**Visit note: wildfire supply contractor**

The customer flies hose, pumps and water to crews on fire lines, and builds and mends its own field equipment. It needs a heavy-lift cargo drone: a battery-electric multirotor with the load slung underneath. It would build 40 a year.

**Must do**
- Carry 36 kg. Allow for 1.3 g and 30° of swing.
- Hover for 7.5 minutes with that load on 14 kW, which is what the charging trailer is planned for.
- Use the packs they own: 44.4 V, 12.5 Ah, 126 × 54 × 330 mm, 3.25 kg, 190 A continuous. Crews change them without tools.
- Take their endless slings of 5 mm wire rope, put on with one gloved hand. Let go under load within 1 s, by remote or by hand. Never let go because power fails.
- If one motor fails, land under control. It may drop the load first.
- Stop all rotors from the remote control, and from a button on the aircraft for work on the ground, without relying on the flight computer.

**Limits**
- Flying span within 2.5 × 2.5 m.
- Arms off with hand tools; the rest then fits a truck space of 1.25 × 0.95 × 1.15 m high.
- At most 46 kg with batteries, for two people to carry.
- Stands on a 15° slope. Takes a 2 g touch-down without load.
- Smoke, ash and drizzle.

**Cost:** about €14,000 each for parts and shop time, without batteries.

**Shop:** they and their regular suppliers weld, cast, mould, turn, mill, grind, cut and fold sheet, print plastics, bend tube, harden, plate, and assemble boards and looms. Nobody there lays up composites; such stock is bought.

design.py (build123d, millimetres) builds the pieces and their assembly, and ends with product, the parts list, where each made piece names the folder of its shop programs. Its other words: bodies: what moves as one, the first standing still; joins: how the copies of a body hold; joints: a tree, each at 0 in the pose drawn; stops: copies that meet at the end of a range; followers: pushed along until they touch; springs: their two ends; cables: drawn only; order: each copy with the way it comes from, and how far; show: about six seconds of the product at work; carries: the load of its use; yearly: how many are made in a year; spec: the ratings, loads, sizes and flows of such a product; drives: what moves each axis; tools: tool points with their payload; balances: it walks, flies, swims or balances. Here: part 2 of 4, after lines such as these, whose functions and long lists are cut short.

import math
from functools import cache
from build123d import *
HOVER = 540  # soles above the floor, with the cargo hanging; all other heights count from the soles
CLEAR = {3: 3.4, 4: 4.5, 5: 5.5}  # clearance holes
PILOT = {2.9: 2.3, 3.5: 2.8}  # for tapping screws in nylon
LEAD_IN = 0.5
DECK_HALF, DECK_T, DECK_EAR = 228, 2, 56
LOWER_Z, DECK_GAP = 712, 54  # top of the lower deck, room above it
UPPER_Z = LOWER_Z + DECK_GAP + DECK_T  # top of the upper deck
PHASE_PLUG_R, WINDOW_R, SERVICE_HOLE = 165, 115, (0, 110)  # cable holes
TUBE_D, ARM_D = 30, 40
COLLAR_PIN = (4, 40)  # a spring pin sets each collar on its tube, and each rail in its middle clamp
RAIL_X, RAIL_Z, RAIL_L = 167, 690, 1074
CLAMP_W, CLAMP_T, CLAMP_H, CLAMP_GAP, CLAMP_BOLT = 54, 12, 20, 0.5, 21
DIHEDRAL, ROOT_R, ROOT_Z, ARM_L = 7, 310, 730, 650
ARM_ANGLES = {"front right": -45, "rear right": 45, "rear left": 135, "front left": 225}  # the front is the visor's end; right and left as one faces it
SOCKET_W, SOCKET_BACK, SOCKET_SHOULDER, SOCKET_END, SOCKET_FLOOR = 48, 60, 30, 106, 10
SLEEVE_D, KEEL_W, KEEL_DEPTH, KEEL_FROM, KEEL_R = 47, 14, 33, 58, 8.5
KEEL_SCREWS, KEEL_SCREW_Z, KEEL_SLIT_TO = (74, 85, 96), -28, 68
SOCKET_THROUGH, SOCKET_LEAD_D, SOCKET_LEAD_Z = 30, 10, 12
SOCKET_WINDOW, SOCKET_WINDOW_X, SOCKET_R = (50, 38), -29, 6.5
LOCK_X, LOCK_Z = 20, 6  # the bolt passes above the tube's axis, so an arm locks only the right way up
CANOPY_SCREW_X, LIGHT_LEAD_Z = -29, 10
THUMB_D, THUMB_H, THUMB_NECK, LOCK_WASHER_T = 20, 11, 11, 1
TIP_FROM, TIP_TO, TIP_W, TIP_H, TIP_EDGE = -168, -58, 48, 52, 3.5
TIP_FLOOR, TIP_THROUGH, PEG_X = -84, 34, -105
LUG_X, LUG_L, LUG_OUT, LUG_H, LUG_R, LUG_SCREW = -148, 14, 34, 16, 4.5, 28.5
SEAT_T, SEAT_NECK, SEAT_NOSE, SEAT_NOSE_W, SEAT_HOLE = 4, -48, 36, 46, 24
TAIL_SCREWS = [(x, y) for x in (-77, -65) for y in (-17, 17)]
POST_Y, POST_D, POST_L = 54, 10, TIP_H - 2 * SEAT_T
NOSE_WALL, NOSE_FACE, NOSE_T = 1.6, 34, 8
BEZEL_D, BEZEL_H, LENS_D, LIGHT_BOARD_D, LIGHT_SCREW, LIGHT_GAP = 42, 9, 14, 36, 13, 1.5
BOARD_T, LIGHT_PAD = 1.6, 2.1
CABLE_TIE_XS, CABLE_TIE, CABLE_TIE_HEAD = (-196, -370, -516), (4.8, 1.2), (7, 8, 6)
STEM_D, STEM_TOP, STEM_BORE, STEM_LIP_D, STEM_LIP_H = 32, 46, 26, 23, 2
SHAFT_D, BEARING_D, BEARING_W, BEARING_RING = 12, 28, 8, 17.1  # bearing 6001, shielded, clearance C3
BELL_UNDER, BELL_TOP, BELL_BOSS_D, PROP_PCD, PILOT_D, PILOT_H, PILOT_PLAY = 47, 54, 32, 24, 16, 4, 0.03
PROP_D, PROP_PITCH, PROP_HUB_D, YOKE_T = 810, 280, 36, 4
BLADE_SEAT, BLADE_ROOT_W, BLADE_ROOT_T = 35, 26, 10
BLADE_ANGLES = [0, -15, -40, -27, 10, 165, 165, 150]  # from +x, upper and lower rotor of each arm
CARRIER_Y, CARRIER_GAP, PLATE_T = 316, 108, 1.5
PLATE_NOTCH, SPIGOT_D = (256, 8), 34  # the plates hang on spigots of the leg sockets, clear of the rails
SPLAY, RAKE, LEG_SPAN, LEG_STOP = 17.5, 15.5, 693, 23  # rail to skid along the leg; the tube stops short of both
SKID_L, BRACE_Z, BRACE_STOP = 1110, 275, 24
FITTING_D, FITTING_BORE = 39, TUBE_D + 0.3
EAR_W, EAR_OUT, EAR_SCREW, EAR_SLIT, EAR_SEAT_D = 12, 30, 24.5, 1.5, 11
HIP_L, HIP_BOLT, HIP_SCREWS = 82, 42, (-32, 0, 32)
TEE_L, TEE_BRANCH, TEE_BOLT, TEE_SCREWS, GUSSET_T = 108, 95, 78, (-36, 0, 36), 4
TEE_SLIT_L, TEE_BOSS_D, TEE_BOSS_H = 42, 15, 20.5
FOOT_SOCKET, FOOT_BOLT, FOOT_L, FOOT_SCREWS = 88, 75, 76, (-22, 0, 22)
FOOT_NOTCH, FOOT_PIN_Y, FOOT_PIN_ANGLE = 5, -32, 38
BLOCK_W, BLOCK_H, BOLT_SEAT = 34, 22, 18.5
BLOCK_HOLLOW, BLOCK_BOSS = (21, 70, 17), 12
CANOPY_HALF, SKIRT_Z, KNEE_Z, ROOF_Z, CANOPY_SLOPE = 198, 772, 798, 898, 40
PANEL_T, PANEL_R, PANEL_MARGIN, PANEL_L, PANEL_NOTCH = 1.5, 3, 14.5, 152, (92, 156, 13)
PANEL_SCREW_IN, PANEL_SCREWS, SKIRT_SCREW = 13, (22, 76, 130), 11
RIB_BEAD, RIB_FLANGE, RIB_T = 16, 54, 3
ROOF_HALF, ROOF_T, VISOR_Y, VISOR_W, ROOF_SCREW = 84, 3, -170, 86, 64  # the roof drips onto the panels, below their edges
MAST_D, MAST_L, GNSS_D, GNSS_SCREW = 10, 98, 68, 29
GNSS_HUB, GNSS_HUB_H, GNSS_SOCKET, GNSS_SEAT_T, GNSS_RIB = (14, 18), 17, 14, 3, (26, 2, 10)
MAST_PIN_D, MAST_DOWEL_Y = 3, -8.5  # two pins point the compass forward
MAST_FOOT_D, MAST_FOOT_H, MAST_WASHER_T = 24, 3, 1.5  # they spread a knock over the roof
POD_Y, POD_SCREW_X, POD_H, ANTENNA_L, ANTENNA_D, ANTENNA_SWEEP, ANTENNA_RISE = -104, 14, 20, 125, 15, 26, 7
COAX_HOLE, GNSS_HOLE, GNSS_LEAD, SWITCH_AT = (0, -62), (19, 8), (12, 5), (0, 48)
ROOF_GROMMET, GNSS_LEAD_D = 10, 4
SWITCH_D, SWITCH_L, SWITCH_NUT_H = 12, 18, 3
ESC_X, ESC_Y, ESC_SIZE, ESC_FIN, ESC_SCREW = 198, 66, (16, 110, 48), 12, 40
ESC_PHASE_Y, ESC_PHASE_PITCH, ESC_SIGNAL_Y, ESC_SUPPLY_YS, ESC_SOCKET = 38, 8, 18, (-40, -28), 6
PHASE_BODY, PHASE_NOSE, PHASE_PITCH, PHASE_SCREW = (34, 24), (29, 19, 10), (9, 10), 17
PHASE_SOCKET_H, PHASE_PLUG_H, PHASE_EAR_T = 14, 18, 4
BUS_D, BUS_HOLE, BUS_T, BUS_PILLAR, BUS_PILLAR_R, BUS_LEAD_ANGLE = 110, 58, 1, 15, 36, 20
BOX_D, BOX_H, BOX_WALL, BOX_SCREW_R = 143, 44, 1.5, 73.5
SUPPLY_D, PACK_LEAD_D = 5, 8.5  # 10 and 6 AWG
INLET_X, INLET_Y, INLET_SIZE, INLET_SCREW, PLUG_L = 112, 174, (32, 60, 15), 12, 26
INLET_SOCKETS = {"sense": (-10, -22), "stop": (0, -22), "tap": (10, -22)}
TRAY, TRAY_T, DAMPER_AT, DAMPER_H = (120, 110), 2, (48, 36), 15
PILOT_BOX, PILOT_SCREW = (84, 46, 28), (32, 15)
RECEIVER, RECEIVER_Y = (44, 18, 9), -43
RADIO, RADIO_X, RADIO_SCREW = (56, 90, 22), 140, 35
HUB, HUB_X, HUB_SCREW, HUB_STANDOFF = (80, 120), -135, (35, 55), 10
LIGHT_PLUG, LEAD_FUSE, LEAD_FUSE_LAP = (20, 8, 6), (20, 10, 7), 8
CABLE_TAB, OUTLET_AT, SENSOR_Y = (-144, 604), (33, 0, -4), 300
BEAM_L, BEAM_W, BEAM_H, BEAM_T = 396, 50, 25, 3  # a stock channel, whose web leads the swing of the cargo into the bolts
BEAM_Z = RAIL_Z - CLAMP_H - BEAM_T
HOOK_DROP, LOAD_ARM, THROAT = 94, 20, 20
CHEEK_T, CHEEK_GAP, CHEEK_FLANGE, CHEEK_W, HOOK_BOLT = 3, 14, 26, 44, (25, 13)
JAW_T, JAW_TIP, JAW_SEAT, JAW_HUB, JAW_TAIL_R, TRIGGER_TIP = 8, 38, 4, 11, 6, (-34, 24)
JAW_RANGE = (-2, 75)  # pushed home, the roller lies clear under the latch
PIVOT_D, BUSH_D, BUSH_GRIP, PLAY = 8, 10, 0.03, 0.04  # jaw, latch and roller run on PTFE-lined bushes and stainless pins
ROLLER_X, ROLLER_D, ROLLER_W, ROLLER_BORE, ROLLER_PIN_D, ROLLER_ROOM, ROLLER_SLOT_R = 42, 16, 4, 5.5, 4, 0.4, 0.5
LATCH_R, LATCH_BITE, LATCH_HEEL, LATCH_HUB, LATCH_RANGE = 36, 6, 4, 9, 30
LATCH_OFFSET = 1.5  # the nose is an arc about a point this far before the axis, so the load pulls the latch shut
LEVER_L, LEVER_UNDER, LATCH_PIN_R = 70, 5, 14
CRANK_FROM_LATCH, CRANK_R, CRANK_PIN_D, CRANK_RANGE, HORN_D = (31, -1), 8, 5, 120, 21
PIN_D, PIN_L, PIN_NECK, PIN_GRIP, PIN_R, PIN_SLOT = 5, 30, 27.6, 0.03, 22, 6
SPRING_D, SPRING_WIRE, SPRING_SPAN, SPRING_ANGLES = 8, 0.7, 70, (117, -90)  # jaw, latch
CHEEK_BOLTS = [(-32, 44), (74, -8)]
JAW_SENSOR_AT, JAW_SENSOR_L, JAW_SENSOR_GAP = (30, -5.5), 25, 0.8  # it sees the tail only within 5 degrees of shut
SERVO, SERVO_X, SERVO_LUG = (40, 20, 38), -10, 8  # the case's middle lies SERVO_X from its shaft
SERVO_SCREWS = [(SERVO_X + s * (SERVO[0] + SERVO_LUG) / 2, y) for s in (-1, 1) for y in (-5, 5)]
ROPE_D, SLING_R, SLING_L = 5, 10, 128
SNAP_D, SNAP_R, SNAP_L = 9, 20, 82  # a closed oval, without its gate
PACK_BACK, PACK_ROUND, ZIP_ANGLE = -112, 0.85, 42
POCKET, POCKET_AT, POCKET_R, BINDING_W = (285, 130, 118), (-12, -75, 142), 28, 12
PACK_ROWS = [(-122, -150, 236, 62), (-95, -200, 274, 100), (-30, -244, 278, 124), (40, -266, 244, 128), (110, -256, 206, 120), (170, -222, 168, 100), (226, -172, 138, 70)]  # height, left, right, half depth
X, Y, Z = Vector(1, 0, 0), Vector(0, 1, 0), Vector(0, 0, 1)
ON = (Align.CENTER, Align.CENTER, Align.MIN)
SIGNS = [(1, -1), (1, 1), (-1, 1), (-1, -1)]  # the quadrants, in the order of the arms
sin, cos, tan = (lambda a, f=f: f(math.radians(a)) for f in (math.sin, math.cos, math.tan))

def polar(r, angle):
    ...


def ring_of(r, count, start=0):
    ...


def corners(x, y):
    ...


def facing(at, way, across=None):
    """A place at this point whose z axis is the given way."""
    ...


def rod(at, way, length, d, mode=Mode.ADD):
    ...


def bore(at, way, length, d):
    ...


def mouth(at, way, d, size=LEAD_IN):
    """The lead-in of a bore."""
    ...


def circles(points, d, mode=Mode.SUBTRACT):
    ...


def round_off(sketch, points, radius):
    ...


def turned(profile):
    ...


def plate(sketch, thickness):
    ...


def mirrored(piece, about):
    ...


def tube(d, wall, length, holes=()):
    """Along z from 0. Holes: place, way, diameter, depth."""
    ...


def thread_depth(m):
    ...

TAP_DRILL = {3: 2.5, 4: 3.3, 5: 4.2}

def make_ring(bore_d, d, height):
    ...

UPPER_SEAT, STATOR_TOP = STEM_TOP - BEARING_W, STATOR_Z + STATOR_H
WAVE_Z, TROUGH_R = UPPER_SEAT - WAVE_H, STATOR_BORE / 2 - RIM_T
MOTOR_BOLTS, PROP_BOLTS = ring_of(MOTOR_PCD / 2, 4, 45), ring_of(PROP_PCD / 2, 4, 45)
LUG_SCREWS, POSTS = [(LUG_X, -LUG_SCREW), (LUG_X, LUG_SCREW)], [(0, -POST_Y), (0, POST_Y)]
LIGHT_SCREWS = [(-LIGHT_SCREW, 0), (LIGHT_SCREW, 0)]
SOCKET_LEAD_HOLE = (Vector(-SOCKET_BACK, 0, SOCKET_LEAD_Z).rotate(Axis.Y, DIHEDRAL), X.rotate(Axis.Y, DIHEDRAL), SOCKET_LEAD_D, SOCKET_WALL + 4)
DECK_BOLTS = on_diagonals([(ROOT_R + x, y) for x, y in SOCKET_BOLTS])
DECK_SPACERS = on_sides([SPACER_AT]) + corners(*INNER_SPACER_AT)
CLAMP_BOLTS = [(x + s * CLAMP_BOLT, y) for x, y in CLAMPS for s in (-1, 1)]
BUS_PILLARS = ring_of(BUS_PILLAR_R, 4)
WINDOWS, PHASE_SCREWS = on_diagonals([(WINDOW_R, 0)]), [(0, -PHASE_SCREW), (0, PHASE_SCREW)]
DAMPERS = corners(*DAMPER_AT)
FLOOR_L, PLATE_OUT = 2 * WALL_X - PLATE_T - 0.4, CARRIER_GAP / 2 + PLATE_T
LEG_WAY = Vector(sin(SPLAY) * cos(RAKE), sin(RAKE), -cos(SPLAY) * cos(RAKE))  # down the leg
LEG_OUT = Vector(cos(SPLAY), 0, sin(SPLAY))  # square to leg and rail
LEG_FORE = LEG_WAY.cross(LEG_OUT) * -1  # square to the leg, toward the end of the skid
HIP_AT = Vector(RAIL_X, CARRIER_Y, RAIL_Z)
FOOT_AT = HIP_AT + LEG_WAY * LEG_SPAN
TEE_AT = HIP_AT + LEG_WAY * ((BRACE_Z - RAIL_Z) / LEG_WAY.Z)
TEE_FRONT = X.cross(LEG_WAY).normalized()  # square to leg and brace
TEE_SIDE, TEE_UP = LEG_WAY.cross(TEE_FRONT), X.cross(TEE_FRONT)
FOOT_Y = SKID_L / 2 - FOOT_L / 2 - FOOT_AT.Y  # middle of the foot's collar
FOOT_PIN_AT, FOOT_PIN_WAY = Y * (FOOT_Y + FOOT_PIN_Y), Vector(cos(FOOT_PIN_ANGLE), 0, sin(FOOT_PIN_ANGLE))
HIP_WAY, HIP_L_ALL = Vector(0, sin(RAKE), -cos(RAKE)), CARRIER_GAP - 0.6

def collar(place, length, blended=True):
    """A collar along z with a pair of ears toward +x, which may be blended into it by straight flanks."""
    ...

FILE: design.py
def open_collar(place, length, screws):
    """Its bore, its slit, and the holes and seats of the screws that draw it shut."""
    with Locations(place):
        Cylinder(FITTING_BORE / 2, length + 40, mode=Mode.SUBTRACT)
        Box(EAR_OUT + 1, EAR_SLIT, length + 2, align=(Align.MIN, Align.CENTER, Align.CENTER), mode=Mode.SUBTRACT)
        for s in (-1, 1):
            mouth((0, 0, s * length / 2), Z * -s, FITTING_BORE, 0.8)
        for z in screws:
            bore((EAR_SCREW, -EAR_W / 2 - 1, z), Y, EAR_W + 2, CLEAR[4])
            for s in (-1, 1):
                bore((EAR_SCREW + 0.5, s * EAR_W / 2, z), Y * s, EAR_W, EAR_SEAT_D + 1)


def pin_hole(at, way):
    d, length = COLLAR_PIN
    bore(at - way * (length / 2 + 5), way, length + 10, d)


def open_socket(way, stop, length, bolt, across):
    """A tube's socket from the origin, with flats for its cross bolt."""
    bore(way * stop, way, length, FITTING_BORE)
    mouth(way * length, -way, FITTING_BORE, 1)
    bore(way * bolt - across * FITTING_D, across, 2 * FITTING_D, 4.2)
    for s in (-1, 1):
        bore(way * bolt + across * (s * BOLT_SEAT), across * s, 4, 10)


def gusset(points):
    extrude(Face(Wire.make_polygon(points)), GUSSET_T / 2, both=True)


HIP_COLLAR = facing((0, 0, 0), Y, Z)
TEE_COLLAR = facing((0, 0, 0), LEG_WAY, TEE_FRONT)
FOOT_COLLAR = facing((0, FOOT_Y, 0), Y, X)


@cache
def make_leg_socket():
    """It fills the gap between a carrier's plates and bushes their holes, and so locates the carrier on the rail."""
    with BuildPart() as part:
        collar(HIP_COLLAR, HIP_L_ALL, blended=False)
        rod(Y * -PLATE_OUT, Y, 2 * PLATE_OUT, SPIGOT_D)
        rod((0, 0, 0), HIP_WAY, HIP_L, FITTING_D)
        gusset([Y * -46 - Z * 10, Y * 46 - Z * 10, HIP_WAY * 70 + Y * 16, HIP_WAY * 70 - Y * 16])
        open_collar(HIP_COLLAR, 2 * PLATE_OUT, HIP_SCREWS)
        open_socket(HIP_WAY, LEG_STOP, HIP_L, HIP_BOLT, X)
        pin_hole(Vector(), X)
    return part.part


@cache
def make_right_tee():
    with BuildPart() as part:
        collar(TEE_COLLAR, TEE_L)
        rod((0, 0, 0), -X, TEE_BRANCH, FITTING_D - 1)
        inboard = TEE_SIDE * (-math.copysign(FITTING_D / 2 - 1, TEE_SIDE.X))
        gusset([LEG_WAY * (TEE_L / 2) + inboard, LEG_WAY * (-TEE_L / 2) + inboard, -X * 58, -X * 90])
        rod(-X * TEE_BOLT - TEE_UP * TEE_BOSS_H, TEE_UP, 2 * TEE_BOSS_H, TEE_BOSS_D)
        open_collar(TEE_COLLAR, TEE_L, TEE_SCREWS)
        open_socket(-X, BRACE_STOP, TEE_BRANCH, TEE_BOLT, TEE_UP)
        pin_hole(Vector(), LEG_OUT)
        with Locations(facing(-X * TEE_BRANCH, X, TEE_FRONT)):
            Box(2 * FITTING_D, EAR_SLIT, TEE_SLIT_L, align=ON, mode=Mode.SUBTRACT)
    return part.part


@cache
def make_left_tee():
    return mirrored(make_right_tee(), Plane.YZ)


PAD_Z = BLOCK_H - FOOT_AT.Z


@cache
def make_right_foot():
    with BuildPart() as part:
        collar(FOOT_COLLAR, FOOT_L)
        rod((0, 0, 0), -LEG_WAY, FOOT_SOCKET, FITTING_D - 1)
        gusset([LEG_WAY * -58 + LEG_FORE * 17, Y * (FOOT_Y + FOOT_L / 2 - 2) - (LEG_WAY - Y * LEG_WAY.Y) * 18, Y * 10])
        with Locations((0, FOOT_Y, PAD_Z)):
            Box(BLOCK_W - 8, FOOT_L, -PAD_Z, align=ON)
        open_collar(FOOT_COLLAR, FOOT_L, FOOT_SCREWS)
        open_socket(-LEG_WAY, LEG_STOP, FOOT_SOCKET, FOOT_BOLT, LEG_FORE)
        pin_hole(FOOT_PIN_AT, FOOT_PIN_WAY)
        with BuildSketch(Plane.XY.offset(-FITTING_D / 2)):  # the ears are notched into three lugs
            with Locations((EAR_OUT, FOOT_Y)):
                with GridLocations(1, FOOT_SCREWS[-1], 1, len(FOOT_SCREWS) + 1):
                    RegularPolygon(FOOT_NOTCH, 4)
        extrude(amount=FITTING_D, mode=Mode.SUBTRACT)
        for y in FOOT_SCREWS:
            bore((0, FOOT_Y + y, PAD_Z), Z, 12, PILOT[3.5])
    return part.part


@cache
def make_left_foot():
    return mirrored(make_right_foot(), Plane.YZ)


BLOCK_SEAT = BLOCK_H - 6


@cache
def make_foot_block():
    with BuildPart() as part:
        Box(BLOCK_W, FOOT_L, BLOCK_H, align=ON)
        chamfer(part.edges().group_by(Axis.Z)[-1].filter_by(Axis.Y), 4)
        fillet(part.edges().group_by(Axis.Z)[0], 1.5)
        with BuildSketch(Plane.XY.offset(BLOCK_H)):
            RectangleRounded(*BLOCK_HOLLOW[:2], 3)
            circles([(0, y) for y in FOOT_SCREWS], BLOCK_BOSS)
        extrude(amount=-BLOCK_HOLLOW[2], mode=Mode.SUBTRACT)
        for y in FOOT_SCREWS:
            bore((0, y, 0), Z, BLOCK_H, 3.8)
            bore((0, y, 0), Z, BLOCK_SEAT, 8)
    return part.part


# ---------------------------------------------------------------- canopy; a panel faces +x
PANEL_FOLD = 90 - CANOPY_SLOPE
PANEL_HALF = CANOPY_HALF - PANEL_MARGIN
FOLD_CENTRE = (CANOPY_HALF - PANEL_T - PANEL_R, KNEE_Z - (PANEL_T + PANEL_R) * tan(PANEL_FOLD / 2))
SKIRT_H = FOLD_CENTRE[1] - SKIRT_Z
SLOPE_OUT = Vector(cos(PANEL_FOLD), 0, sin(PANEL_FOLD))
SKIRT = Plane((CANOPY_HALF - PANEL_T, 0, SKIRT_Z), x_dir=Y, z_dir=X)
SLOPE = Plane(Vector(FOLD_CENTRE[0], 0, FOLD_CENTRE[1]) + SLOPE_OUT * PANEL_R, x_dir=Y, z_dir=SLOPE_OUT)
SKIRT_HOLES = [(s * (PANEL_HALF - PANEL_SCREW_IN), SKIRT_SCREW) for s in (-1, 1)]
SLOPE_HOLES = [(s * (PANEL_HALF - PANEL_SCREW_IN - t * cos(CANOPY_SLOPE)), t) for s in (-1, 1) for t in PANEL_SCREWS]
PANEL_SEATS = [Location(SKIRT) * Pos(*at, PANEL_T) for at in SKIRT_HOLES] + [Location(SLOPE) * Pos(*at, PANEL_T) for at in SLOPE_HOLES]
ROOF_SCREWS, POD_SCREWS = corners(ROOF_SCREW, ROOF_SCREW), [(s * POD_SCREW_X, POD_Y + 14) for s in (-1, 1)]
RIB_FOOT_T = 4
HIP_SLOPE = math.degrees(math.atan(tan(CANOPY_SLOPE) / math.sqrt(2)))
RIB_FRAME = Pos(CANOPY_HALF, CANOPY_HALF, KNEE_Z) * Rot(0, 0, 45) * Rot(0, HIP_SLOPE, 0)  # x runs down the ridge


def skirt_flat():
    a, b, high = PANEL_NOTCH
    with BuildSketch() as sketch:
        Rectangle(2 * PANEL_HALF, SKIRT_H, align=(Align.CENTER, Align.MIN))
        with Locations(*[(s * (a + b) / 2, 0) for s in (-1, 1)]):
            RectangleRounded(b - a, 2 * high, 2, mode=Mode.SUBTRACT)
        circles(SKIRT_HOLES, 3.2)
    return sketch.sketch


def slope_flat():
    top = PANEL_HALF - PANEL_L * cos(CANOPY_SLOPE)
    with BuildSketch() as sketch:
        Polygon((-PANEL_HALF, 0), (PANEL_HALF, 0), (top, PANEL_L), (-top, PANEL_L), align=None)
        circles(SLOPE_HOLES, 3.2)
    return sketch.sketch


@cache
def make_canopy_panel():
    with BuildPart() as part:
        for plane, flat in ((SKIRT, skirt_flat()), (SLOPE, slope_flat())):
            with BuildSketch(plane):
                add(flat)
            extrude(amount=PANEL_T)
        with BuildSketch(Plane.XY.offset(FOLD_CENTRE[1])):
            with Locations((CANOPY_HALF - PANEL_T / 2, 0)):
                Rectangle(PANEL_T, 2 * PANEL_HALF)
        revolve(axis=Axis((FOLD_CENTRE[0], 0, FOLD_CENTRE[1]), -Y), revolution_arc=PANEL_FOLD)
    return part.part


def canopy_quarter(depth):
    """All that lies this far under the canopy's skin, between +x and +y."""
    knee = (CANOPY_HALF - depth, KNEE_Z - depth * tan(PANEL_FOLD / 2))
    with BuildSketch() as side:
        Polygon((0, SKIRT_Z), (knee[0], SKIRT_Z), knee, (knee[0] - (ROOF_Z - knee[1]) / tan(CANOPY_SLOPE), ROOF_Z), (0, ROOF_Z), align=None)
        if depth < PANEL_R:
            round_off(side, [knee], PANEL_R + PANEL_T - depth)
    with BuildPart() as part:
        extrude(Plane.XZ * side.sketch, CANOPY_HALF, dir=Y)
        extrude(Plane.YZ * side.sketch, CANOPY_HALF, dir=X, mode=Mode.INTERSECT)
    return part.part


@cache
def make_canopy_rib():
    """A corner of the canopy's frame: a bead between two panels, flanges under them, a head for the roof and a foot."""
    def strip(solid, width, start=0):
        with BuildPart() as cut:
            add(solid)
            with Locations(Rot(0, 0, 45) * Pos(start, 0, 0)):
                Box(CANOPY_HALF * math.sqrt(2) - RIB_BEAD / 2 + 2 - start, width, ROOF_Z, align=(Align.MIN, Align.CENTER, Align.MIN), mode=Mode.INTERSECT)
        return cut.part
    foot_r = ROOT_R + CANOPY_SCREW_X
    with BuildPart() as part:
        add(strip(canopy_quarter(0), RIB_BEAD))
        add(strip(canopy_quarter(PANEL_T), RIB_FLANGE))
        add(canopy_quarter(PANEL_T + RIB_T), mode=Mode.SUBTRACT)
        with Locations(Pos(ROOF_SCREW, ROOF_SCREW, ROOF_Z) * Rot(0, 0, 45) * Pos(-6, 0, 0)):
            Box(24, 10, 9, align=(Align.MIN, Align.CENTER, Align.MAX))
        with Locations(Rot(0, 0, 45) * Pos(foot_r - 5, 0, UPPER_Z)):
            Box(22, RIB_BEAD - 2, RIB_FOOT_T + 1, align=ON)
        seats = [quarter * seat for quarter in (Rot(), Rot(0, 0, 90)) for seat in PANEL_SEATS]
        seats = [seat for seat in seats if seat.position.X > 0 and seat.position.Y > 0]
        for seat in seats:
            with Locations(seat):
                rod((0, 0, -PANEL_T - 1), -Z, 6, 7.5)
                bore((0, 0, 0), -Z, 10, PILOT[2.9])
        bore((ROOF_SCREW, ROOF_SCREW, ROOF_Z), -Z, 9, PILOT[2.9])
        bore((*polar(foot_r, 45), UPPER_Z), Z, RIB_FOOT_T + 1, CLEAR[4])
    with BuildPart() as laid_flat:
        add(RIB_FRAME.inverse() * part.part)
    return laid_flat.part


def roof_flat():
    with BuildSketch() as sketch:
        Polygon((-ROOF_HALF, ROOF_HALF), (-ROOF_HALF, -ROOF_HALF), (-VISOR_W / 2, VISOR_Y), (VISOR_W / 2, VISOR_Y), (ROOF_HALF, -ROOF_HALF), (ROOF_HALF, ROOF_HALF), align=None)
        fillet(sketch.vertices(), 4)
        circles(ROOF_SCREWS + POD_SCREWS, 3.2)
        circles([(0, 0)], CLEAR[5])
        circles([(0, MAST_DOWEL_Y)], MAST_PIN_D + 0.2)
        circles([SWITCH_AT], SWITCH_D + 0.3)
        circles([GNSS_HOLE, COAX_HOLE], ROOF_GROMMET)
    return sketch.sketch


@cache
def make_roof():
    return plate(roof_flat(), ROOF_T)


MAST_PROFILE = [(MAST_D / 2 - LEAD_IN, MAST_L), (MAST_D / 2, MAST_L - LEAD_IN), (MAST_D / 2, MAST_FOOT_H + 3), (MAST_D / 2 + 3, MAST_FOOT_H), (MAST_FOOT_D / 2, MAST_FOOT_H), (MAST_FOOT_D / 2, 0)]


GNSS_SEAT_Z, GNSS_SCREWS = MAST_L - GNSS_SOCKET, [(-GNSS_SCREW, 0), (GNSS_SCREW, 0)]
MAST_PIN_Z = MAST_L - GNSS_SOCKET / 2


@cache
def make_mast():
    with BuildPart() as part:
        add(turned([(0, 0), *MAST_PROFILE[::-1], (0, MAST_L)]))
        bore((0, 0, 0), Z, thread_depth(5), 5)
        bore((0, 0, 0), Z, thread_depth(5) + 5, TAP_DRILL[5])
        bore((0, MAST_DOWEL_Y, 0), Z, 2 * MAST_FOOT_H, MAST_PIN_D)
        bore((0, -MAST_D / 2, MAST_PIN_Z), Y, MAST_D, MAST_PIN_D)
    return part.part


@cache
def make_gnss_seat():
    """A ribbed dish on the mast's head; the hole for the lead lets the receiver on one way only."""
    reach, t, high = GNSS_RIB
    r, top = GNSS_D / 2, GNSS_HUB_H + GNSS_SEAT_T
    with BuildPart() as part:
        add(turned([(0, 0), (GNSS_HUB[0] / 2, 0), (GNSS_HUB[1] / 2, GNSS_HUB_H), (r, GNSS_HUB_H), (r, top), (0, top)]))
        for angle in (45, 135):
            with BuildSketch(Plane.XZ.rotated((0, 0, angle))):
                Polygon((-reach, GNSS_HUB_H), (-GNSS_HUB[0] / 2, GNSS_HUB_H - high), (GNSS_HUB[0] / 2, GNSS_HUB_H - high), (reach, GNSS_HUB_H), align=None)
            extrude(amount=t / 2, both=True)
        bore((0, 0, 0), Z, GNSS_SOCKET, MAST_D + 0.2)
        mouth((0, 0, 0), Z, MAST_D + 0.2)
        bore((0, -GNSS_HUB[1], MAST_PIN_Z - GNSS_SEAT_Z), Y, 2 * GNSS_HUB[1], MAST_PIN_D)
        for at, d in [(at, CLEAR[3]) for at in GNSS_SCREWS] + [(GNSS_LEAD, GNSS_LEAD_D + 1)]:
            bore((*at, GNSS_HUB_H), Z, GNSS_SEAT_T, d)
    return part.part


@cache
def make_gnss():
    r = GNSS_D / 2
    with BuildPart() as part:
        add(turned([(0, 0), (r, 0), (r, 6), (r - 4, 10), (0, 11)]))
        for at in GNSS_SCREWS:
            bore(at, Z, 6, 3)
    return part.part


ANTENNA_SEATS = [facing((s * 26, POD_Y - 4, POD_H / 2), (s * cos(ANTENNA_SWEEP) * cos(ANTENNA_RISE), -sin(ANTENNA_SWEEP) * cos(ANTENNA_RISE), sin(ANTENNA_RISE))) for s in (-1, 1)]
ANTENNA_STUB, ANTENNA_STUB_D = 7, 6.35  # SMA


@cache
def make_antenna_pod():
    """A hood on the roof that holds the two rod antennas and covers their leads."""
    outline = [(-17, POD_Y - 16), (17, POD_Y - 16), (29, POD_Y + 8), (14, COAX_HOLE[1] + 10), (-14, COAX_HOLE[1] + 10), (-29, POD_Y + 8)]
    with BuildPart() as part:
        with BuildSketch():
            Polygon(*outline, align=None)
        extrude(amount=POD_H)
        for seat in ANTENNA_SEATS:
            with Locations(seat):
                rod((0, 0, 0), -Z, ANTENNA_STUB, 14)
        with BuildSketch():
            Polygon(*outline, align=None)
            offset(amount=-3, kind=Kind.INTERSECTION)
            circles(POD_SCREWS, 8)
        extrude(amount=POD_H - 2, mode=Mode.SUBTRACT)
        for at in POD_SCREWS:
            bore(at, Z, 10, PILOT[2.9])
        for seat in ANTENNA_SEATS:
            with Locations(seat):
                bore((0, 0, 0), -Z, ANTENNA_STUB + 2, ANTENNA_STUB_D + 0.25)
    return part.part


def pod_plate_flat():
    with BuildSketch() as sketch:
        with Locations((0, POD_Y + 2)):
            SlotOverall(92, 34)
        circles(POD_SCREWS, 3.2)
    return sketch.sketch


@cache
def make_pod_plate():
    return plate(pod_plate_flat(), ROOF_T)


@cache
def make_antenna():
    r = ANTENNA_D / 2
    with BuildPart() as part:
        add(turned([(0, -ANTENNA_STUB), (ANTENNA_STUB_D / 2, -ANTENNA_STUB), (ANTENNA_STUB_D / 2, 0), (6, 0), (6, 30), (r, 36), (r, ANTENNA_L), (0, ANTENNA_L)]))
        fillet(part.edges().sort_by(Axis.Z)[-1], r - 1)
    return part.part


@cache
def make_switch():
    return turned([(0, -SWITCH_L), (SWITCH_D / 2, -SWITCH_L), (SWITCH_D / 2, 0), (8, 0), (8, 2), (4.5, 2), (4.5, 4), (0, 4)])


# ---------------------------------------------------------------- electrics
BUS_LEADS = [a + s * BUS_LEAD_ANGLE for a in (0, 90, 180, 270) for s in (-1, 1)]
BOX_SCREWS, PILOT_SCREWS = ring_of(BOX_SCREW_R, 4), corners(*PILOT_SCREW)
BUS_LEVELS = [BOX_WALL + BUS_PILLAR, BOX_WALL + 2 * BUS_PILLAR + BUS_T]  # plus and minus plate, above the deck
SUPPLY_LEVELS = [BUS_LEVELS[0] + BUS_T + LEAD_FUSE[2] / 2, BUS_LEVELS[1] + BUS_T / 2]
SOCKET_OUT, SOCKET_Z = 3, 10  # of the avionics' sockets
PILOT_SIDE_XS, PILOT_END_YS = (10, 21, 32), (-16.5, -5.5, 5.5, 16.5)
RADIO_SOCKET_YS = (-33, -11, 11, 33)


@cache
def make_speed_controller():
    """Potted, with fins toward +x and bullet sockets toward -x; about its middle height."""
    t, length, h = ESC_SIZE
    with BuildPart() as part:
        Box(t, length, h, align=(Align.MIN, Align.CENTER, Align.CENTER))
        with Locations((t, 0, 0)):
            with GridLocations(1, (length - 4) / 5, 1, 6):
                Box(ESC_FIN, 4, h, align=(Align.MIN, Align.CENTER, Align.CENTER))
        for y, z in [(ESC_PHASE_Y, j * ESC_PHASE_PITCH) for j in (-1, 0, 1)] + [(y, 0) for y in (ESC_SIGNAL_Y, *ESC_SUPPLY_YS)]:
            rod((0, y, z), -X, ESC_SOCKET, 7)
        for y, s in corners(ESC_SCREW, 1):
            bore((t / 2, y, s * h / 2), Z * -s, 8, 4)
    return part.part


def phase_body(height, ear_t):
    """Down from z = 0, with an ear on either side."""
    with BuildSketch(mode=Mode.PRIVATE) as body:
        RectangleRounded(*PHASE_BODY, 4)
    with BuildSketch(mode=Mode.PRIVATE) as ears:
        SlotCenterToCenter(2 * PHASE_SCREW, 9, rotation=90)
    extrude(body.sketch, height, dir=-Z)
    extrude(ears.sketch, ear_t, dir=-Z)


def phase_nose(play):
    """One corner is cut off, so the plug goes in one way only."""
    with BuildSketch() as sketch:
        Rectangle(PHASE_NOSE[0] - play, PHASE_NOSE[1] - play)
        chamfer(sketch.vertices().sort_by(Axis((0, 0, 0), (1, 1, 0)))[-1], 4)
    return sketch.sketch


@cache
def make_phase_socket():
    """It hangs under the lower deck, with its neck in the deck's hole."""
    with BuildPart() as part:
        phase_body(PHASE_SOCKET_H, PHASE_SOCKET_H)
        with BuildSketch():
            RectangleRounded(*PHASE_NOSE[:2], 3)
        extrude(amount=DECK_T)
        extrude(Pos(0, 0, -PHASE_SOCKET_H) * phase_nose(0), PHASE_NOSE[2], dir=Z, mode=Mode.SUBTRACT)
        for at in PHASE_SCREWS:
            bore(at, -Z, PHASE_SOCKET_H, 3)
    return part.part


@cache
def make_phase_plug():
    with BuildPart() as part:
        phase_body(PHASE_PLUG_H, PHASE_EAR_T)
        extrude(phase_nose(0.4), PHASE_NOSE[2] - 0.5, dir=Z)
        for at in PHASE_SCREWS:
            bore(at, -Z, PHASE_EAR_T, CLEAR[3])
    return part.part


def bus_flat():
    """The leads are soldered into the holes along the rim; on the plus plate a fuse's tag takes each controller's hole."""
    with BuildSketch() as sketch:
        Circle(BUS_D / 2)
        circles([(0, 0)], BUS_HOLE)
        circles(BUS_PILLARS, CLEAR[4])
        circles([polar(BUS_D / 2 - 6, a) for a in BUS_LEADS], 3.6)
        circles(ring_of(BUS_D / 2 - 6, 4, 45), 5.6)
    return sketch.sketch


@cache
def make_bus_plate():
    return plate(bus_flat(), BUS_T)


def lid_flat(screw_hole=3.2):
    with BuildSketch() as sketch:
        Circle(BOX_D / 2)
        circles(BOX_SCREWS, 8, Mode.ADD)
        circles(BOX_SCREWS, screw_hole)
    return sketch.sketch


@cache
def make_bus_box():
    """It shuts in the plates and the fuses; each lead has a close hole of its own."""
    with BuildPart() as part:
        rod((0, 0, 0), Z, BOX_H, BOX_D)
        extrude(Pos(0, 0, BOX_H) * lid_flat(PILOT[2.9]), 10, dir=-Z)
        bore((0, 0, BOX_WALL), Z, BOX_H, BOX_D - 2 * BOX_WALL)
        for at in BUS_PILLARS:
            bore(at, Z, BOX_WALL, CLEAR[4])
        for angles, levels, d in ((BUS_LEADS, SUPPLY_LEVELS, SUPPLY_D), (ARM_ANGLES.values(), [z + BUS_T / 2 for z in BUS_LEVELS], PACK_LEAD_D)):
            for angle in angles:
                for z in levels:
                    bore((0, 0, z), Vector(polar(1, angle)), BOX_D, d + 0.4)
    return part.part


@cache
def make_bus_lid():
    return plate(lid_flat(), BOX_WALL)


def unit(size, taps=(), sockets=()):
    """A cased module on z = 0, with M3 threads underneath and keyed sockets (place, way)."""
    with BuildPart() as part:
        with BuildSketch():
            RectangleRounded(size[0], size[1], 2)
        extrude(amount=size[2])
        chamfer(part.edges().group_by(Axis.Z)[-1], 1)
        for at, way in sockets:
            with Locations(facing(at, way, Y if way == Z else Z)):
                Box(5, 8, SOCKET_OUT, align=ON)
        for at in taps:
            bore(at, Z, 6, 3)
    return part.part


INLET_TAPS, RADIO_TAPS = [(0, -INLET_SCREW), (0, INLET_SCREW)], [(0, -RADIO_SCREW), (0, RADIO_SCREW)]
PLUG_PIN_X, PLUG_PIN_D, PLUG_NOSE, INLET_REAR = 7, 8, (27, 11, 13), 4


@cache
def make_inlet():
    """Its pins lie deep in a shroud, and differ in size so that the plug goes in one way only. The bus leads plug into its back."""
    front, z = INLET_SIZE[1] / 2, INLET_SIZE[2] / 2
    with BuildPart() as part:
        add(unit(INLET_SIZE, INLET_TAPS, [((*at, INLET_SIZE[2]), Z) for at in INLET_SOCKETS.values()]))
        with BuildSketch(Plane.XZ.offset(-front)):
            with Locations((0, z)):
                SlotOverall(PLUG_NOSE[0] + 0.4, PLUG_NOSE[1] + 0.4)
        extrude(amount=PLUG_NOSE[2] + 0.5, mode=Mode.SUBTRACT)
        for s in (-1, 1):
            rod((s * PLUG_PIN_X, front - 2, z), -Y, PLUG_NOSE[2], PLUG_PIN_D - (s > 0))
            rod((s * PLUG_PIN_X, -front, z), -Y, INLET_REAR, PACK_LEAD_D + 3)
    return part.part


@cache
def make_battery_plug():
    """The pack's half, with its live contacts sunk in the nose."""
    with BuildPart() as part:
        with BuildSketch(Plane.XZ):
            SlotOverall(INLET_SIZE[0] - 2, INLET_SIZE[2] - 2)
        extrude(amount=-PLUG_L)
        with BuildSketch(Plane.XZ):
            SlotOverall(*PLUG_NOSE[:2])
        extrude(amount=PLUG_NOSE[2])
        for s in (-1, 1):
            bore((s * PLUG_PIN_X, 0, 0), -Y, PLUG_NOSE[2], PLUG_PIN_D - (s > 0))
    return part.part


def tray_flat():
    with BuildSketch() as sketch:
        RectangleRounded(*TRAY, 8)
        circles(DAMPERS + PILOT_SCREWS, CLEAR[3])
        SlotOverall(50, 26, mode=Mode.SUBTRACT)
    return sketch.sketch


@cache
def make_tray():
    return plate(tray_flat(), TRAY_T)


@cache
def make_damper():
    """A hollow bellows. Four of 0.6 N/mm under 0.16 kg swing at 20 Hz, and pass a sixth of the rotors' 52 Hz and a twentieth of the blades' 103 Hz."""
    h, r, wall = DAMPER_H, 7.5, 0.8
    return turned([(1.5, 0), (4, 0), (4, 4), (r, h / 2), (4, h - 4), (4, h), (1.5, h), (1.5, h - 5), (4 - wall / 2, h - 5), (r - 1.5 * wall, h / 2), (4 - wall / 2, 5), (1.5, 5)])


@cache
def make_flight_controller():
    x, y = PILOT_BOX[0] / 2, PILOT_BOX[1] / 2
    return unit(PILOT_BOX, PILOT_SCREWS, [((sx * u, sy * y, SOCKET_Z + 8), Y * sy) for sx, sy in SIGNS for u in PILOT_SIDE_XS] + [((s * x, v, SOCKET_Z), X * s) for s in (-1, 1) for v in PILOT_END_YS])


@cache
def make_receiver():
    """Signal and stop sockets at its ends, and its own supply in front."""
    return unit(RECEIVER, sockets=[((s * RECEIVER[0] / 2, 0, RECEIVER[2] / 2), X * s) for s in (-1, 1)] + [((0, -RECEIVER[1] / 2, RECEIVER[2] / 2), -Y)])


@cache
def make_radio():
    return unit(RADIO, RADIO_TAPS, [((-RADIO[0] / 2, y, SOCKET_Z + 5), -X) for y in RADIO_SOCKET_YS])


def hub_flat():
    with BuildSketch() as sketch:
        RectangleRounded(*HUB, 4)
        circles(corners(*HUB_SCREW), 3.2)
    return sketch.sketch


@cache
def make_regulator_board():
    return plate(hub_flat(), BOARD_T)


@cache
def make_light_plug():
    """A mated pair in the root socket's window; parted, it lets the arm come off."""
    with BuildPart() as part:
        Box(*LIGHT_PLUG)
        chamfer(part.edges().filter_by(Axis.X).group_by(Axis.Z)[-1], 1)
    return part.part


@cache
def make_lead_fuse():
    return unit(LEAD_FUSE)


SENSOR, OUTLET, TAB = (44, 34, 22), (22, 22, 22), (26, 26, 9)


@cache
def make_height_sensor():
    return unit(SENSOR, sockets=[((-SENSOR[0] / 2, 0, 8), -X)])


@cache
def make_outlet():
    """A socket on a clip that grips a leg."""
    with BuildPart() as part:
        with Locations(OUTLET_AT):
            Box(*OUTLET)
        chamfer(part.edges().filter_by(Axis.Y).group_by(Axis.Z)[0], 3)
        for s in (-1, 1):
            bore((OUTLET_AT[0] + s * 5, OUTLET[1] / 2, OUTLET_AT[2]), -Y, 10, 4.5)
        Box(OUTLET_AT[0], 10, 8, align=(Align.MIN, Align.CENTER, Align.MIN))
        rod((0, 0, 0), Z, 8, TUBE_D + 4)
        bore((0, 0, 0), Z, 8, TUBE_D)
        Box(TUBE_D, 2, 8, align=(Align.MAX, Align.CENTER, Align.MIN), mode=Mode.SUBTRACT)
    return part.part


@cache
def make_cable_tab():
    with BuildPart() as part:
        Box(TAB[0], TAB[1], 1.5, align=ON)
        Box(12, 14, TAB[2], align=ON)
        bore((-TAB[0] / 2, 0, 4.7), X, TAB[0], 5.6)
    return part.part


# ---------------------------------------------------------------- hook; x runs aft, y up, z along the pivots
ROLLER_AT, JAW_PIN = (ROLLER_X, 0), (PIN_R, 0)
LATCH_AT = (ROLLER_X + LATCH_OFFSET, ROLLER_D / 2 + LATCH_R)
LATCH_PIN, CRANK_AT = (tuple(Vector(LATCH_AT) + Vector(step))[:2] for step in ((LATCH_PIN_R, 0), CRANK_FROM_LATCH))
SPRING_WAYS = [Vector(polar(1, angle)) for angle in SPRING_ANGLES]
ANCHORS = [tuple(Vector(pin) + way * SPRING_SPAN)[:2] for pin, way in zip((JAW_PIN, LATCH_PIN), SPRING_WAYS)]
PIVOTS = [(0, 0), LATCH_AT]
SERVO_HOLES = [(CRANK_AT[0] - y, CRANK_AT[1] + x) for x, y in SERVO_SCREWS]  # the servo stands upright
CHEEK_OUT, FOLD_FROM = CHEEK_GAP / 2 + CHEEK_T, HOOK_DROP - 2 * CHEEK_T
CHEEK_FLANGE_XS = [-LOAD_ARM + s * HOOK_BOLT[1] for s in (-1, 1)]
CHEEK_REAMED = [(at, PIVOT_D) for at in PIVOTS] + [(at, PIN_D - PIN_GRIP) for at in ANCHORS]
BEAM_HOLES = [(s * RAIL_X + t * CLAMP_BOLT, 0) for s, t in SIGNS] + corners(*HOOK_BOLT)
PIVOT_SCREW = (PIVOT_D - PLAY, 2 * CHEEK_OUT, 6, 11, (13, 5.5))  # ISO 7379

@cache
def make_hook_beam():
    with BuildPart() as part:
        with BuildSketch(Plane.YZ):
            Rectangle(BEAM_W, BEAM_H, align=(Align.CENTER, Align.MIN))
            with Locations((0, BEAM_T)):
                Rectangle(BEAM_W - 2 * BEAM_T, BEAM_H, align=(Align.CENTER, Align.MIN), mode=Mode.SUBTRACT)
        extrude(amount=BEAM_L / 2, both=True)
        with Locations(*[(s * RAIL_X, 0, RAIL_Z - BEAM_Z - TUBE_D / 2 - 1) for s in (-1, 1)]):  # the flanges are notched for the rails
            Box(TUBE_D + 2, BEAM_W, BEAM_H, align=ON, mode=Mode.SUBTRACT)
        for at in BEAM_HOLES:
            bore(at, Z, BEAM_T, CLEAR[5])
    return part.part


def cheek_flat():
    """Up to the fold, without the drilled holes."""
    front, back = -LOAD_ARM - CHEEK_W / 2, -LOAD_ARM + CHEEK_W / 2
    lip, rear = -JAW_HUB, CRANK_AT[0] + SERVO[1] / 2 + 3
    points = [(front, FOLD_FROM), (front, lip), (16, lip), (53, -35), (63, -35), (rear, -12), (rear, 64), (back, 74), (back, FOLD_FROM)]
    with BuildSketch() as sketch:
        Polygon(*points, align=None)
        with Locations((-LOAD_ARM, 0)):
            SlotOverall(48, THROAT, rotation=90, mode=Mode.SUBTRACT)
        round_off(sketch, points[1:-1], 4)
        round_off(sketch, [(-LOAD_ARM - THROAT / 2, lip)], 7)
        round_off(sketch, [(-LOAD_ARM + THROAT / 2, lip)], 10)
        circles(CHEEK_BOLTS, CLEAR[5])
        circles([CRANK_AT], HORN_D + 1)
        for centre, r, (start, end) in zip(PIVOTS, (PIN_R, LATCH_PIN_R), (JAW_RANGE, (0, LATCH_RANGE))):  # the ends of these slots stop the pins of jaw and latch
            short = math.degrees((PIN_SLOT - PIN_D) / 2 / r)
            with BuildLine(mode=Mode.PRIVATE):
                arc = CenterArc(centre, r, start + short, end - start - 2 * short)
            SlotArc(arc, PIN_SLOT, mode=Mode.SUBTRACT)
    return sketch.sketch


@cache
def make_right_cheek():
    with BuildPart() as part:
        extrude(cheek_flat(), CHEEK_T, dir=Z)
        with BuildSketch(Plane.YZ.offset(-LOAD_ARM)):
            with Locations((FOLD_FROM, 2 * CHEEK_T)):
                Circle(2 * CHEEK_T)
                Circle(CHEEK_T, mode=Mode.SUBTRACT)
                Rectangle(2 * CHEEK_T, 2 * CHEEK_T, align=(Align.MIN, Align.MAX), mode=Mode.INTERSECT)
            with Locations((HOOK_DROP, 2 * CHEEK_T)):
                Rectangle(CHEEK_T, CHEEK_FLANGE - 2 * CHEEK_T, align=(Align.MAX, Align.MIN))
        extrude(amount=CHEEK_W / 2, both=True)
        for at, d in CHEEK_REAMED + [(at, 3) for at in SERVO_HOLES] + [(JAW_SENSOR_AT, 5)]:
            bore(at, Z, CHEEK_T, d)
        for x in CHEEK_FLANGE_XS:
            bore((x, HOOK_DROP, HOOK_BOLT[0] - CHEEK_GAP / 2), -Y, CHEEK_T, CLEAR[5])
    return part.part


@cache
def make_left_cheek():
    return mirrored(make_right_cheek(), Plane.XY)


CHEEK_SPACER, JAW_SPACER = (5.3, 10, CHEEK_GAP), (PIVOT_D + 0.2, 16, (CHEEK_GAP - JAW_T) / 2 - 0.15)


def make_cheek_spacer():
    return make_ring(*CHEEK_SPACER)


def make_jaw_spacer():
    return make_ring(*JAW_SPACER)


def jaw_flat():
    """The sling lies on the lower prong, and shuts the jaw by the upper one."""
    tip = Vector(TRIGGER_TIP)
    points = [(-JAW_TIP, JAW_SEAT), (-JAW_TIP, -3), (0, -JAW_HUB - 1), (ROLLER_X, -JAW_TAIL_R), (ROLLER_X, JAW_TAIL_R), (14, JAW_TAIL_R),
              (tip.X + 3, tip.Y + 5), TRIGGER_TIP, (-JAW_HUB, JAW_SEAT + 6), (-JAW_HUB, JAW_SEAT)]
    with BuildSketch() as sketch:
        Polygon(*points, align=None)
        round_off(sketch, [points[k] for k in (0, 1, 6, 7, 8, 9)], 2.5)
        round_off(sketch, [points[k] for k in (2, 5)], 10)
        circles([ROLLER_AT], 2 * JAW_TAIL_R, Mode.ADD)
    return sketch.sketch


JAW_BORES = [((0, 0), BUSH_D), (JAW_PIN, PIN_D - PIN_GRIP), (ROLLER_AT, ROLLER_PIN_D - 0.02)]
ROLLER_SLOT_X, ROLLER_SLOT_W = ROLLER_X - ROLLER_D / 2 - 1, ROLLER_W + ROLLER_ROOM


@cache
def make_jaw():
    with BuildPart() as part:
        extrude(jaw_flat(), JAW_T, dir=Z)
        for at, d in JAW_BORES:
            bore(at, Z, JAW_T, d)
        with BuildSketch(Plane.XZ):
            with Locations((ROLLER_SLOT_X, JAW_T / 2)):
                RectangleRounded(2 * ROLLER_D, ROLLER_SLOT_W, ROLLER_SLOT_R, align=(Align.MIN, Align.CENTER))
        extrude(amount=ROLLER_D, both=True, mode=Mode.SUBTRACT)
    return part.part


def make_roller():
    return make_ring(ROLLER_BORE, ROLLER_D, ROLLER_W)


def latch_flat():
    """From its axis: the nose below, with a ramp on which the roller pushes it aside, and the lever aft."""
    on_nose = lambda x: (x - LATCH_OFFSET, -math.sqrt(LATCH_R ** 2 - x ** 2))
    toe, heel = on_nose(-LATCH_BITE), on_nose(LATCH_HEEL)
    points = [heel, (LATCH_HUB, -LEVER_UNDER), (LEVER_L, -LEVER_UNDER), (LEVER_L, 0), (0, LATCH_HUB - 1), (-3, 0), (-1, -18), toe]
    with BuildSketch() as sketch:
        with BuildLine():
            Polyline(*points)
            ThreePointArc(toe, on_nose(0), heel)
        make_face()
        round_off(sketch, [heel, toe], 0.8)
        round_off(sketch, points[1:4], 2)
        round_off(sketch, [points[6]], 10)
        Circle(LATCH_HUB)
    return sketch.sketch


LATCH_BORES = [((0, 0), BUSH_D), ((LATCH_PIN_R, 0), PIN_D - PIN_GRIP)]


@cache
def make_latch():
    with BuildPart() as part:
        extrude(latch_flat(), JAW_T, dir=Z)
        for at, d in LATCH_BORES:
            bore(at, Z, JAW_T, d)
    return part.part


@cache
def make_spring_pin():
    """Grooved pin with a neck for the spring's hook, DIN 1469."""
    r = PIN_D / 2
    return turned([(0, 0), (r - 0.5, 0), (r, 0.5), *[(r - deep, PIN_NECK + z) for deep, z in ((0, -0.8), (1.1, -0.8), (1.1, 0.8), (0, 0.8))], (r, PIN_L - 0.5), (r - 0.5, PIN_L), (0, PIN_L)])


SPRING_L = SPRING_SPAN - PIN_D
SPRING_FROMS = [Vector(*pin, CHEEK_OUT - PIN_NECK) + way * (PIN_D / 2) for pin, way in zip((JAW_PIN, LATCH_PIN), SPRING_WAYS)]


@cache
def make_jaw_spring():
    return tube(SPRING_D, SPRING_WIRE, SPRING_L)


@cache
def make_servo_case():
    """Its output face lies on z = 0, with the shaft at the origin."""
    length, w, h = SERVO
    with BuildPart() as part:
        with Locations((SERVO_X, 0, 0)):
            Box(length, w, h, align=ON)
            Box(length + 2 * SERVO_LUG, w, 3, align=ON)
        bore((0, 0, 0), Z, 18, 6.05)
        for at in SERVO_SCREWS:
            bore(at, Z, 3, 3.2)
    return part.part


@cache
def make_servo_output():
    """Shaft and horn; at rest the crank pin stands just clear under the latch's lever."""
    with BuildPart() as part:
        rod((0, 0, -0.5), Z, 18, 6)
        rod((0, 0, -0.5), -Z, 2, HORN_D)
        rod((*polar(CRANK_R, 180 + CRANK_RANGE / 2), -0.5), -Z, CHEEK_OUT + JAW_T / 2 - 1, CRANK_PIN_D)
    return part.part


@cache
def make_jaw_sensor():
    return turned([(0, 0), (2.2, 0), (2.5, 0.3), (2.5, JAW_SENSOR_L), (0, JAW_SENSOR_L)])


# ---------------------------------------------------------------- cargo
JAW_Z = BEAM_Z - HOOK_DROP
SLING_Z = JAW_Z + JAW_SEAT - math.sqrt((SLING_R - ROPE_D / 2) ** 2 - (JAW_T / 2) ** 2) + 0.1
SNAP_Z = SLING_Z - SLING_L - SLING_R + ROPE_D / 2 + SNAP_D / 2 - SNAP_R + 0.1
HANDLE_W = 8  # the webbing, rolled where it lies in the snap hook
HANDLE_Z = SNAP_Z - SNAP_L - math.sqrt((SNAP_R - SNAP_D / 2) ** 2 - (HANDLE_W / 2) ** 2) + 0.05


@cache
def make_loop(d, r, length):
    """An oval of round section, hanging in the xz plane from the centre of its upper bend."""
    with BuildPart() as part:
        with BuildLine(Plane.XZ) as path:
            CenterArc((0, 0), r, 0, 180)
            Line((-r, 0), (-r, -length))
            CenterArc((0, -length), r, 180, 180)
            Line((r, -length), (r, 0))
        with BuildSketch():
            circles([(r, 0)], d, Mode.ADD)
        sweep(path=path.wire())
    return part.part


def band(rows, thick):
    """A strap that runs downward through rows of x, y, z, width and tilt."""
    with BuildPart() as part:
        for x, y, z, width, tilt in rows:
            with BuildSketch(Plane.XY.offset(z)):
                with Locations((x, y)):
                    Rectangle(width, thick, rotation=tilt)
        loft()
    return part.part


@cache
def make_pack():
    """A hose pack with its bound lid pocket, a side zip and padded shoulder straps."""
    with BuildPart() as part:
        for z, left, right, depth in PACK_ROWS:
            with BuildSketch(Plane.XY.offset(z)):
                with Locations(((left + right) / 2, 0)):
                    RectangleRounded(right - left, 2 * depth, PACK_ROUND * depth)
        loft()
        split(bisect_by=Plane.XZ.offset(-PACK_BACK), keep=Keep.BOTTOM)
        with BuildPart() as lid:
            with Locations(POCKET_AT):
                Box(*POCKET)
            fillet(lid.edges(), POCKET_R)
        with BuildSketch(Plane.XZ.offset(POCKET[1] / 2 - POCKET_AT[1] + 1)):  # the binding round the pocket
            with Locations((POCKET_AT[0], POCKET_AT[2])):
                for inset, mode in ((3, Mode.ADD), (3 + BINDING_W, Mode.SUBTRACT)):
                    RectangleRounded(POCKET[0] - 2 * inset, POCKET[2] - 2 * inset, POCKET_R - inset, mode=mode)
        extrude(amount=-POCKET_R)
        add(band([(left + PACK_ROUND * depth * (1 - cos(ZIP_ANGLE)), -depth + PACK_ROUND * depth * (1 - sin(ZIP_ANGLE)), z, BINDING_W, ZIP_ANGLE - 90)
                  for z, left, _, depth in PACK_ROWS[1:5]], 10))
        add(band([(-44, -116, 100, 76, 0), (-40, -124, 30, 76, 0), (-38, -128, -50, 72, 0), (-46, -128, -115, 72, 0), (-76, -128, -175, 74, 0)], 16))
        add(band([(70, -116, 100, 78, 0), (82, -124, 30, 78, 0), (98, -128, -50, 76, 0), (118, -128, -115, 76, 0), (150, -128, -170, 74, 0)], 16))
    return part.part


@cache
def make_pack_handle():
    top = PACK_ROWS[-1][0]
    with BuildPart() as part:
        with BuildSketch(Plane.XZ):
            Polygon((-78, top), (80, top), (11, HANDLE_Z + 6), (-11, HANDLE_Z + 6), align=None)
            Polygon((46, top + 8), (14, HANDLE_Z - 14), (6, HANDLE_Z), (-6, HANDLE_Z), (-14, HANDLE_Z - 14), (-44, top + 8), align=None, mode=Mode.SUBTRACT)
        extrude(amount=HANDLE_W / 2, both=True)
    return part.part


def harness(x, buckle, tails):
    """Black webbing down the pack's back, a buckle under the shoulder strap, and the loose tails."""
    y = PACK_BACK - 1.5
    with BuildPart() as part:
        with Locations((x, y, -110)):
            Box(55, 3, 220)
        with Locations(buckle):
            Box(110, 30, 26)
        for tail in tails:
            add(band(tail, 3))
    return part.part


@cache
def make_left_harness():
    return harness(-142, (-135, -122, -232), [[(-80, -128, -175, 66, 0), (-92, -128, -200, 60, 0), (-112, -128, -225, 56, 0)],
                                             [(-180, -122, -235, 26, 0), (-212, -122, -285, 36, -30), (-214, -122, -365, 44, -40), (-174, -122, -445, 56, -25), (-126, -122, -500, 54, -15)],
                                             [(-116, -112, -235, 52, 0), (-132, -100, -310, 52, 0), (-154, -85, -392, 52, -10)]])


@cache
def make_right_harness():
    return harness(196, (190, -122, -226), [[(150, -128, -170, 66, 0), (160, -128, -195, 62, 0), (174, -128, -220, 56, 0)],
                                           [(222, -122, -230, 52, -10), (254, -122, -320, 54, -15), (276, -122, -405, 52, -20), (258, -122, -475, 46, -55), (216, -122, -HOVER, 60, -15)]])


# ---------------------------------------------------------------- places
AIR = Pos(0, 0, HOVER)
PLANS = [AIR * Rot(0, 0, a) for a in ARM_ANGLES.values()]  # level, x along an arm's diagonal
ROOTS = [p * Pos(ROOT_R, 0, ROOT_Z) * Rot(0, -DIHEDRAL, 0) for p in PLANS]
TIPS = [p * Pos(ARM_L, 0, 0) for p in ROOTS]
FLIP = Rot(180, 0, 0)
MOTORS = [p * side * Pos(0, 0, TIP_H / 2) for p in TIPS for side in (Rot(), FLIP)]  # upper, lower
SPINS = [1, -1, -1, 1, 1, -1, -1, 1]  # 1: anticlockwise from above
HUBS = [TIPS[k // 2] * Rot(0, 0, a - list(ARM_ANGLES.values())[k // 2]) * (FLIP if k % 2 else Rot()) * Pos(0, 0, TIP_H / 2 + BELL_TOP) for k, a in enumerate(BLADE_ANGLES)]
BELLS = [p * Pos(0, 0, -BELL_TOP) for p in HUBS]
BLADES = [[p * Rot(0, 0, a) * Pos(0, 0, YOKE_T + BLADE_ROOT_T / 2) * (FLIP if k % 2 else Rot()) for a in (0, 180)] for k, p in enumerate(HUBS)]
LIGHTS = [p * facing((NOSE_FACE, 0, 0), X, Y) for p in TIPS]
CARRIERS = [AIR * Rot(0, 0, a) * Pos(0, CARRIER_Y, RAIL_Z) for a in (180, 0)]  # front, rear; y points outward
QUARTERS = [AIR * Rot(0, 0, a) for a in (-90, 0, 90, 180)]
ESCS = [q * Pos(ESC_X, s * ESC_Y, LOWER_Z + ESC_SIZE[2] / 2) * (FLIP if s < 0 else Rot()) for q in QUARTERS for s in (-1, 1)]
INLETS = [AIR * Pos(x, y, UPPER_Z) * Rot(0, 0, 0 if y > 0 else 180) for x, y in corners(INLET_X, INLET_Y)]
HOOK = AIR * facing((0, LOAD_ARM, JAW_Z), X, Y)
ROOF = AIR * Pos(0, 0, ROOF_Z + ROOF_T)
TRAY_Z = UPPER_Z + DAMPER_H
HUB_Z = UPPER_Z + HUB_STANDOFF
BUS_ZS = [LOWER_Z + z for z in BUS_LEVELS]
PHASE_SOCKETS = [p * Pos(PHASE_PLUG_R, 0, LOWER_Z - DECK_T) for p in PLANS]
SIDES = {s: AIR * Rot(0, 0, 0 if s > 0 else 180) for s in (-1, 1)}  # the left rail and skid are the right ones, turned end for end


def above(places, points, z=0):
    return [p * Pos(*at, z) for p in places for at in points]


def below(places, points, z=0):
    return [p * FLIP for p in above(places, points, z)]


def on_legs(at, way, across=None):
    """A place given for the rear right leg, on all four."""
    image = lambda v, sx, sy: v and Vector(sx * v.X, sy * v.Y, v.Z)
    return [AIR * facing(image(at, *s), image(way, *s), image(across, *s)) for s in SIGNS]


def handed(at, hand):
    """The two legs that take the right (1) or the left (-1) fitting."""
    return [AIR * Pos(sx * at.X, sy * at.Y, at.Z) * Rot(0, 0, 0 if sy > 0 else 180) for sx, sy in SIGNS if sx * sy == hand]


def through(centres, way, half):
    """Bolts and their nuts on either side of these points, leg by leg."""
    return ([p for row in zip(*[on_legs(c + way * (s * half), way * s) for c in centres]) for p in row] for s in (1, -1))


HIP_UP = Vector(-sin(SPLAY), 0, cos(SPLAY))
OUTBOARD = TEE_SIDE * math.copysign(1, TEE_SIDE.X)
HIP_PINCH, HIP_PINCH_NUTS = through([HIP_AT + HIP_UP * EAR_SCREW + Y * y for y in HIP_SCREWS], LEG_OUT, EAR_W / 2)
TEE_PINCH, TEE_PINCH_NUTS = through([TEE_AT + TEE_FRONT * EAR_SCREW + LEG_WAY * t for t in TEE_SCREWS], OUTBOARD, EAR_W / 2)
FOOT_PINCH, FOOT_PINCH_NUTS = through([FOOT_AT + Vector(EAR_SCREW, FOOT_Y + y, 0) for y in FOOT_SCREWS], Z, EAR_W / 2)
HIP_CROSS, HIP_CROSS_NUTS = through([HIP_AT + LEG_WAY * HIP_BOLT], LEG_OUT, BOLT_SEAT)
TEE_CROSS, TEE_CROSS_NUTS = through([TEE_AT - X * TEE_BOLT], TEE_UP, BOLT_SEAT)
FOOT_CROSS, FOOT_CROSS_NUTS = through([FOOT_AT - LEG_WAY * FOOT_BOLT], LEG_FORE, BOLT_SEAT)
BLOCKS = above([AIR], corners(FOOT_AT.X, FOOT_AT.Y + FOOT_Y))
SIDE_BOLTS = [at for at in CLAMP_BOLTS if at[1]]
BEAM_BOLTS = [at for at in CLAMP_BOLTS if not at[1]]
CENTRE = [(0, 0)]

PLACES = {
    "Lower deck": above([AIR], CENTRE, LOWER_Z - DECK_T),
    "Upper deck": above([AIR], CENTRE, UPPER_Z - DECK_T),
    "Deck spacer": above([AIR], DECK_SPACERS, LOWER_Z),
    "Spacer screw": below([AIR], DECK_SPACERS, LOWER_Z - DECK_T) + above([AIR], DECK_SPACERS, UPPER_Z),
    "Root socket": ROOTS,
    "Root screw": below([AIR], DECK_BOLTS, LOWER_Z - DECK_T) + above([AIR], DECK_BOLTS, UPPER_Z),
    "Root grommet": [p * facing(*SOCKET_LEAD_HOLE[:2]) for p in ROOTS],
    "Keel screw": [p * facing((x, KEEL_W / 2, KEEL_SCREW_Z), Y) for p in ROOTS for x in KEEL_SCREWS],
    "Lock bolt": [p * facing((LOCK_X, -SOCKET_W / 2, LOCK_Z), -Y) for p in ROOTS],
    "Lock washer": [p * facing((LOCK_X, SOCKET_W / 2, LOCK_Z), Y) for p in ROOTS],
    "Thumb nut": [p * facing((LOCK_X, SOCKET_W / 2 + LOCK_WASHER_T, LOCK_Z), Y) for p in ROOTS],
    "Arm tube": [p * facing((SOCKET_FLOOR, 0, 0), X, Z) for p in ROOTS],
    "Cable tie": [p * facing((x, 0, 0), X, Z) for p in TIPS for x in CABLE_TIE_XS[::2]],
    "Middle cable tie": [p * facing((CABLE_TIE_XS[1], 0, 0), X, Z) for p in TIPS],
    "Tip clamp": TIPS,
    "Tip pinch screw": below(TIPS, LUG_SCREWS, -LUG_H / 2),
    "Peg screw": above(TIPS, [(PEG_X, 0)], TIP_H / 2 - 0.5),
    "Seat plate": above(MOTORS, CENTRE, -SEAT_T),
    "Tail screw": above(MOTORS, TAIL_SCREWS),
    "Post": above(TIPS, POSTS, -POST_L / 2),
    "Post screw": above(MOTORS, POSTS),
    "Nose": TIPS,
    "Light board": above(LIGHTS, CENTRE, LIGHT_GAP),
    "Light bezel": LIGHTS,
    "Green lens": above(LIGHTS[2:], CENTRE, BEZEL_H - 2),  # on the aircraft's own right
    "Red lens": above(LIGHTS[:2], CENTRE, BEZEL_H - 2),
    "Light screw": above(LIGHTS, LIGHT_SCREWS, BEZEL_H),
    "Light plug": above(PLANS, [(ROOT_R + SOCKET_WINDOW_X, 0)], ROOT_Z + SOCKET_LEAD_Z),
    "Motor base": MOTORS,
    "Motor screw": below(MOTORS, MOTOR_BOLTS, -SEAT_T),
    "Stator": MOTORS,
    "Bearing outer ring": [p * Pos(0, 0, z) for p in MOTORS for z in (0, UPPER_SEAT)],
    "Bearing inner ring": [p * Pos(0, 0, z) for p in MOTORS for z in (0, UPPER_SEAT)],
    "Bearing spacer": above(MOTORS, CENTRE, BEARING_W),
    "Wave spring": above(MOTORS, CENTRE, WAVE_Z),
    "Bell shim": above(MOTORS, CENTRE, STEM_TOP),
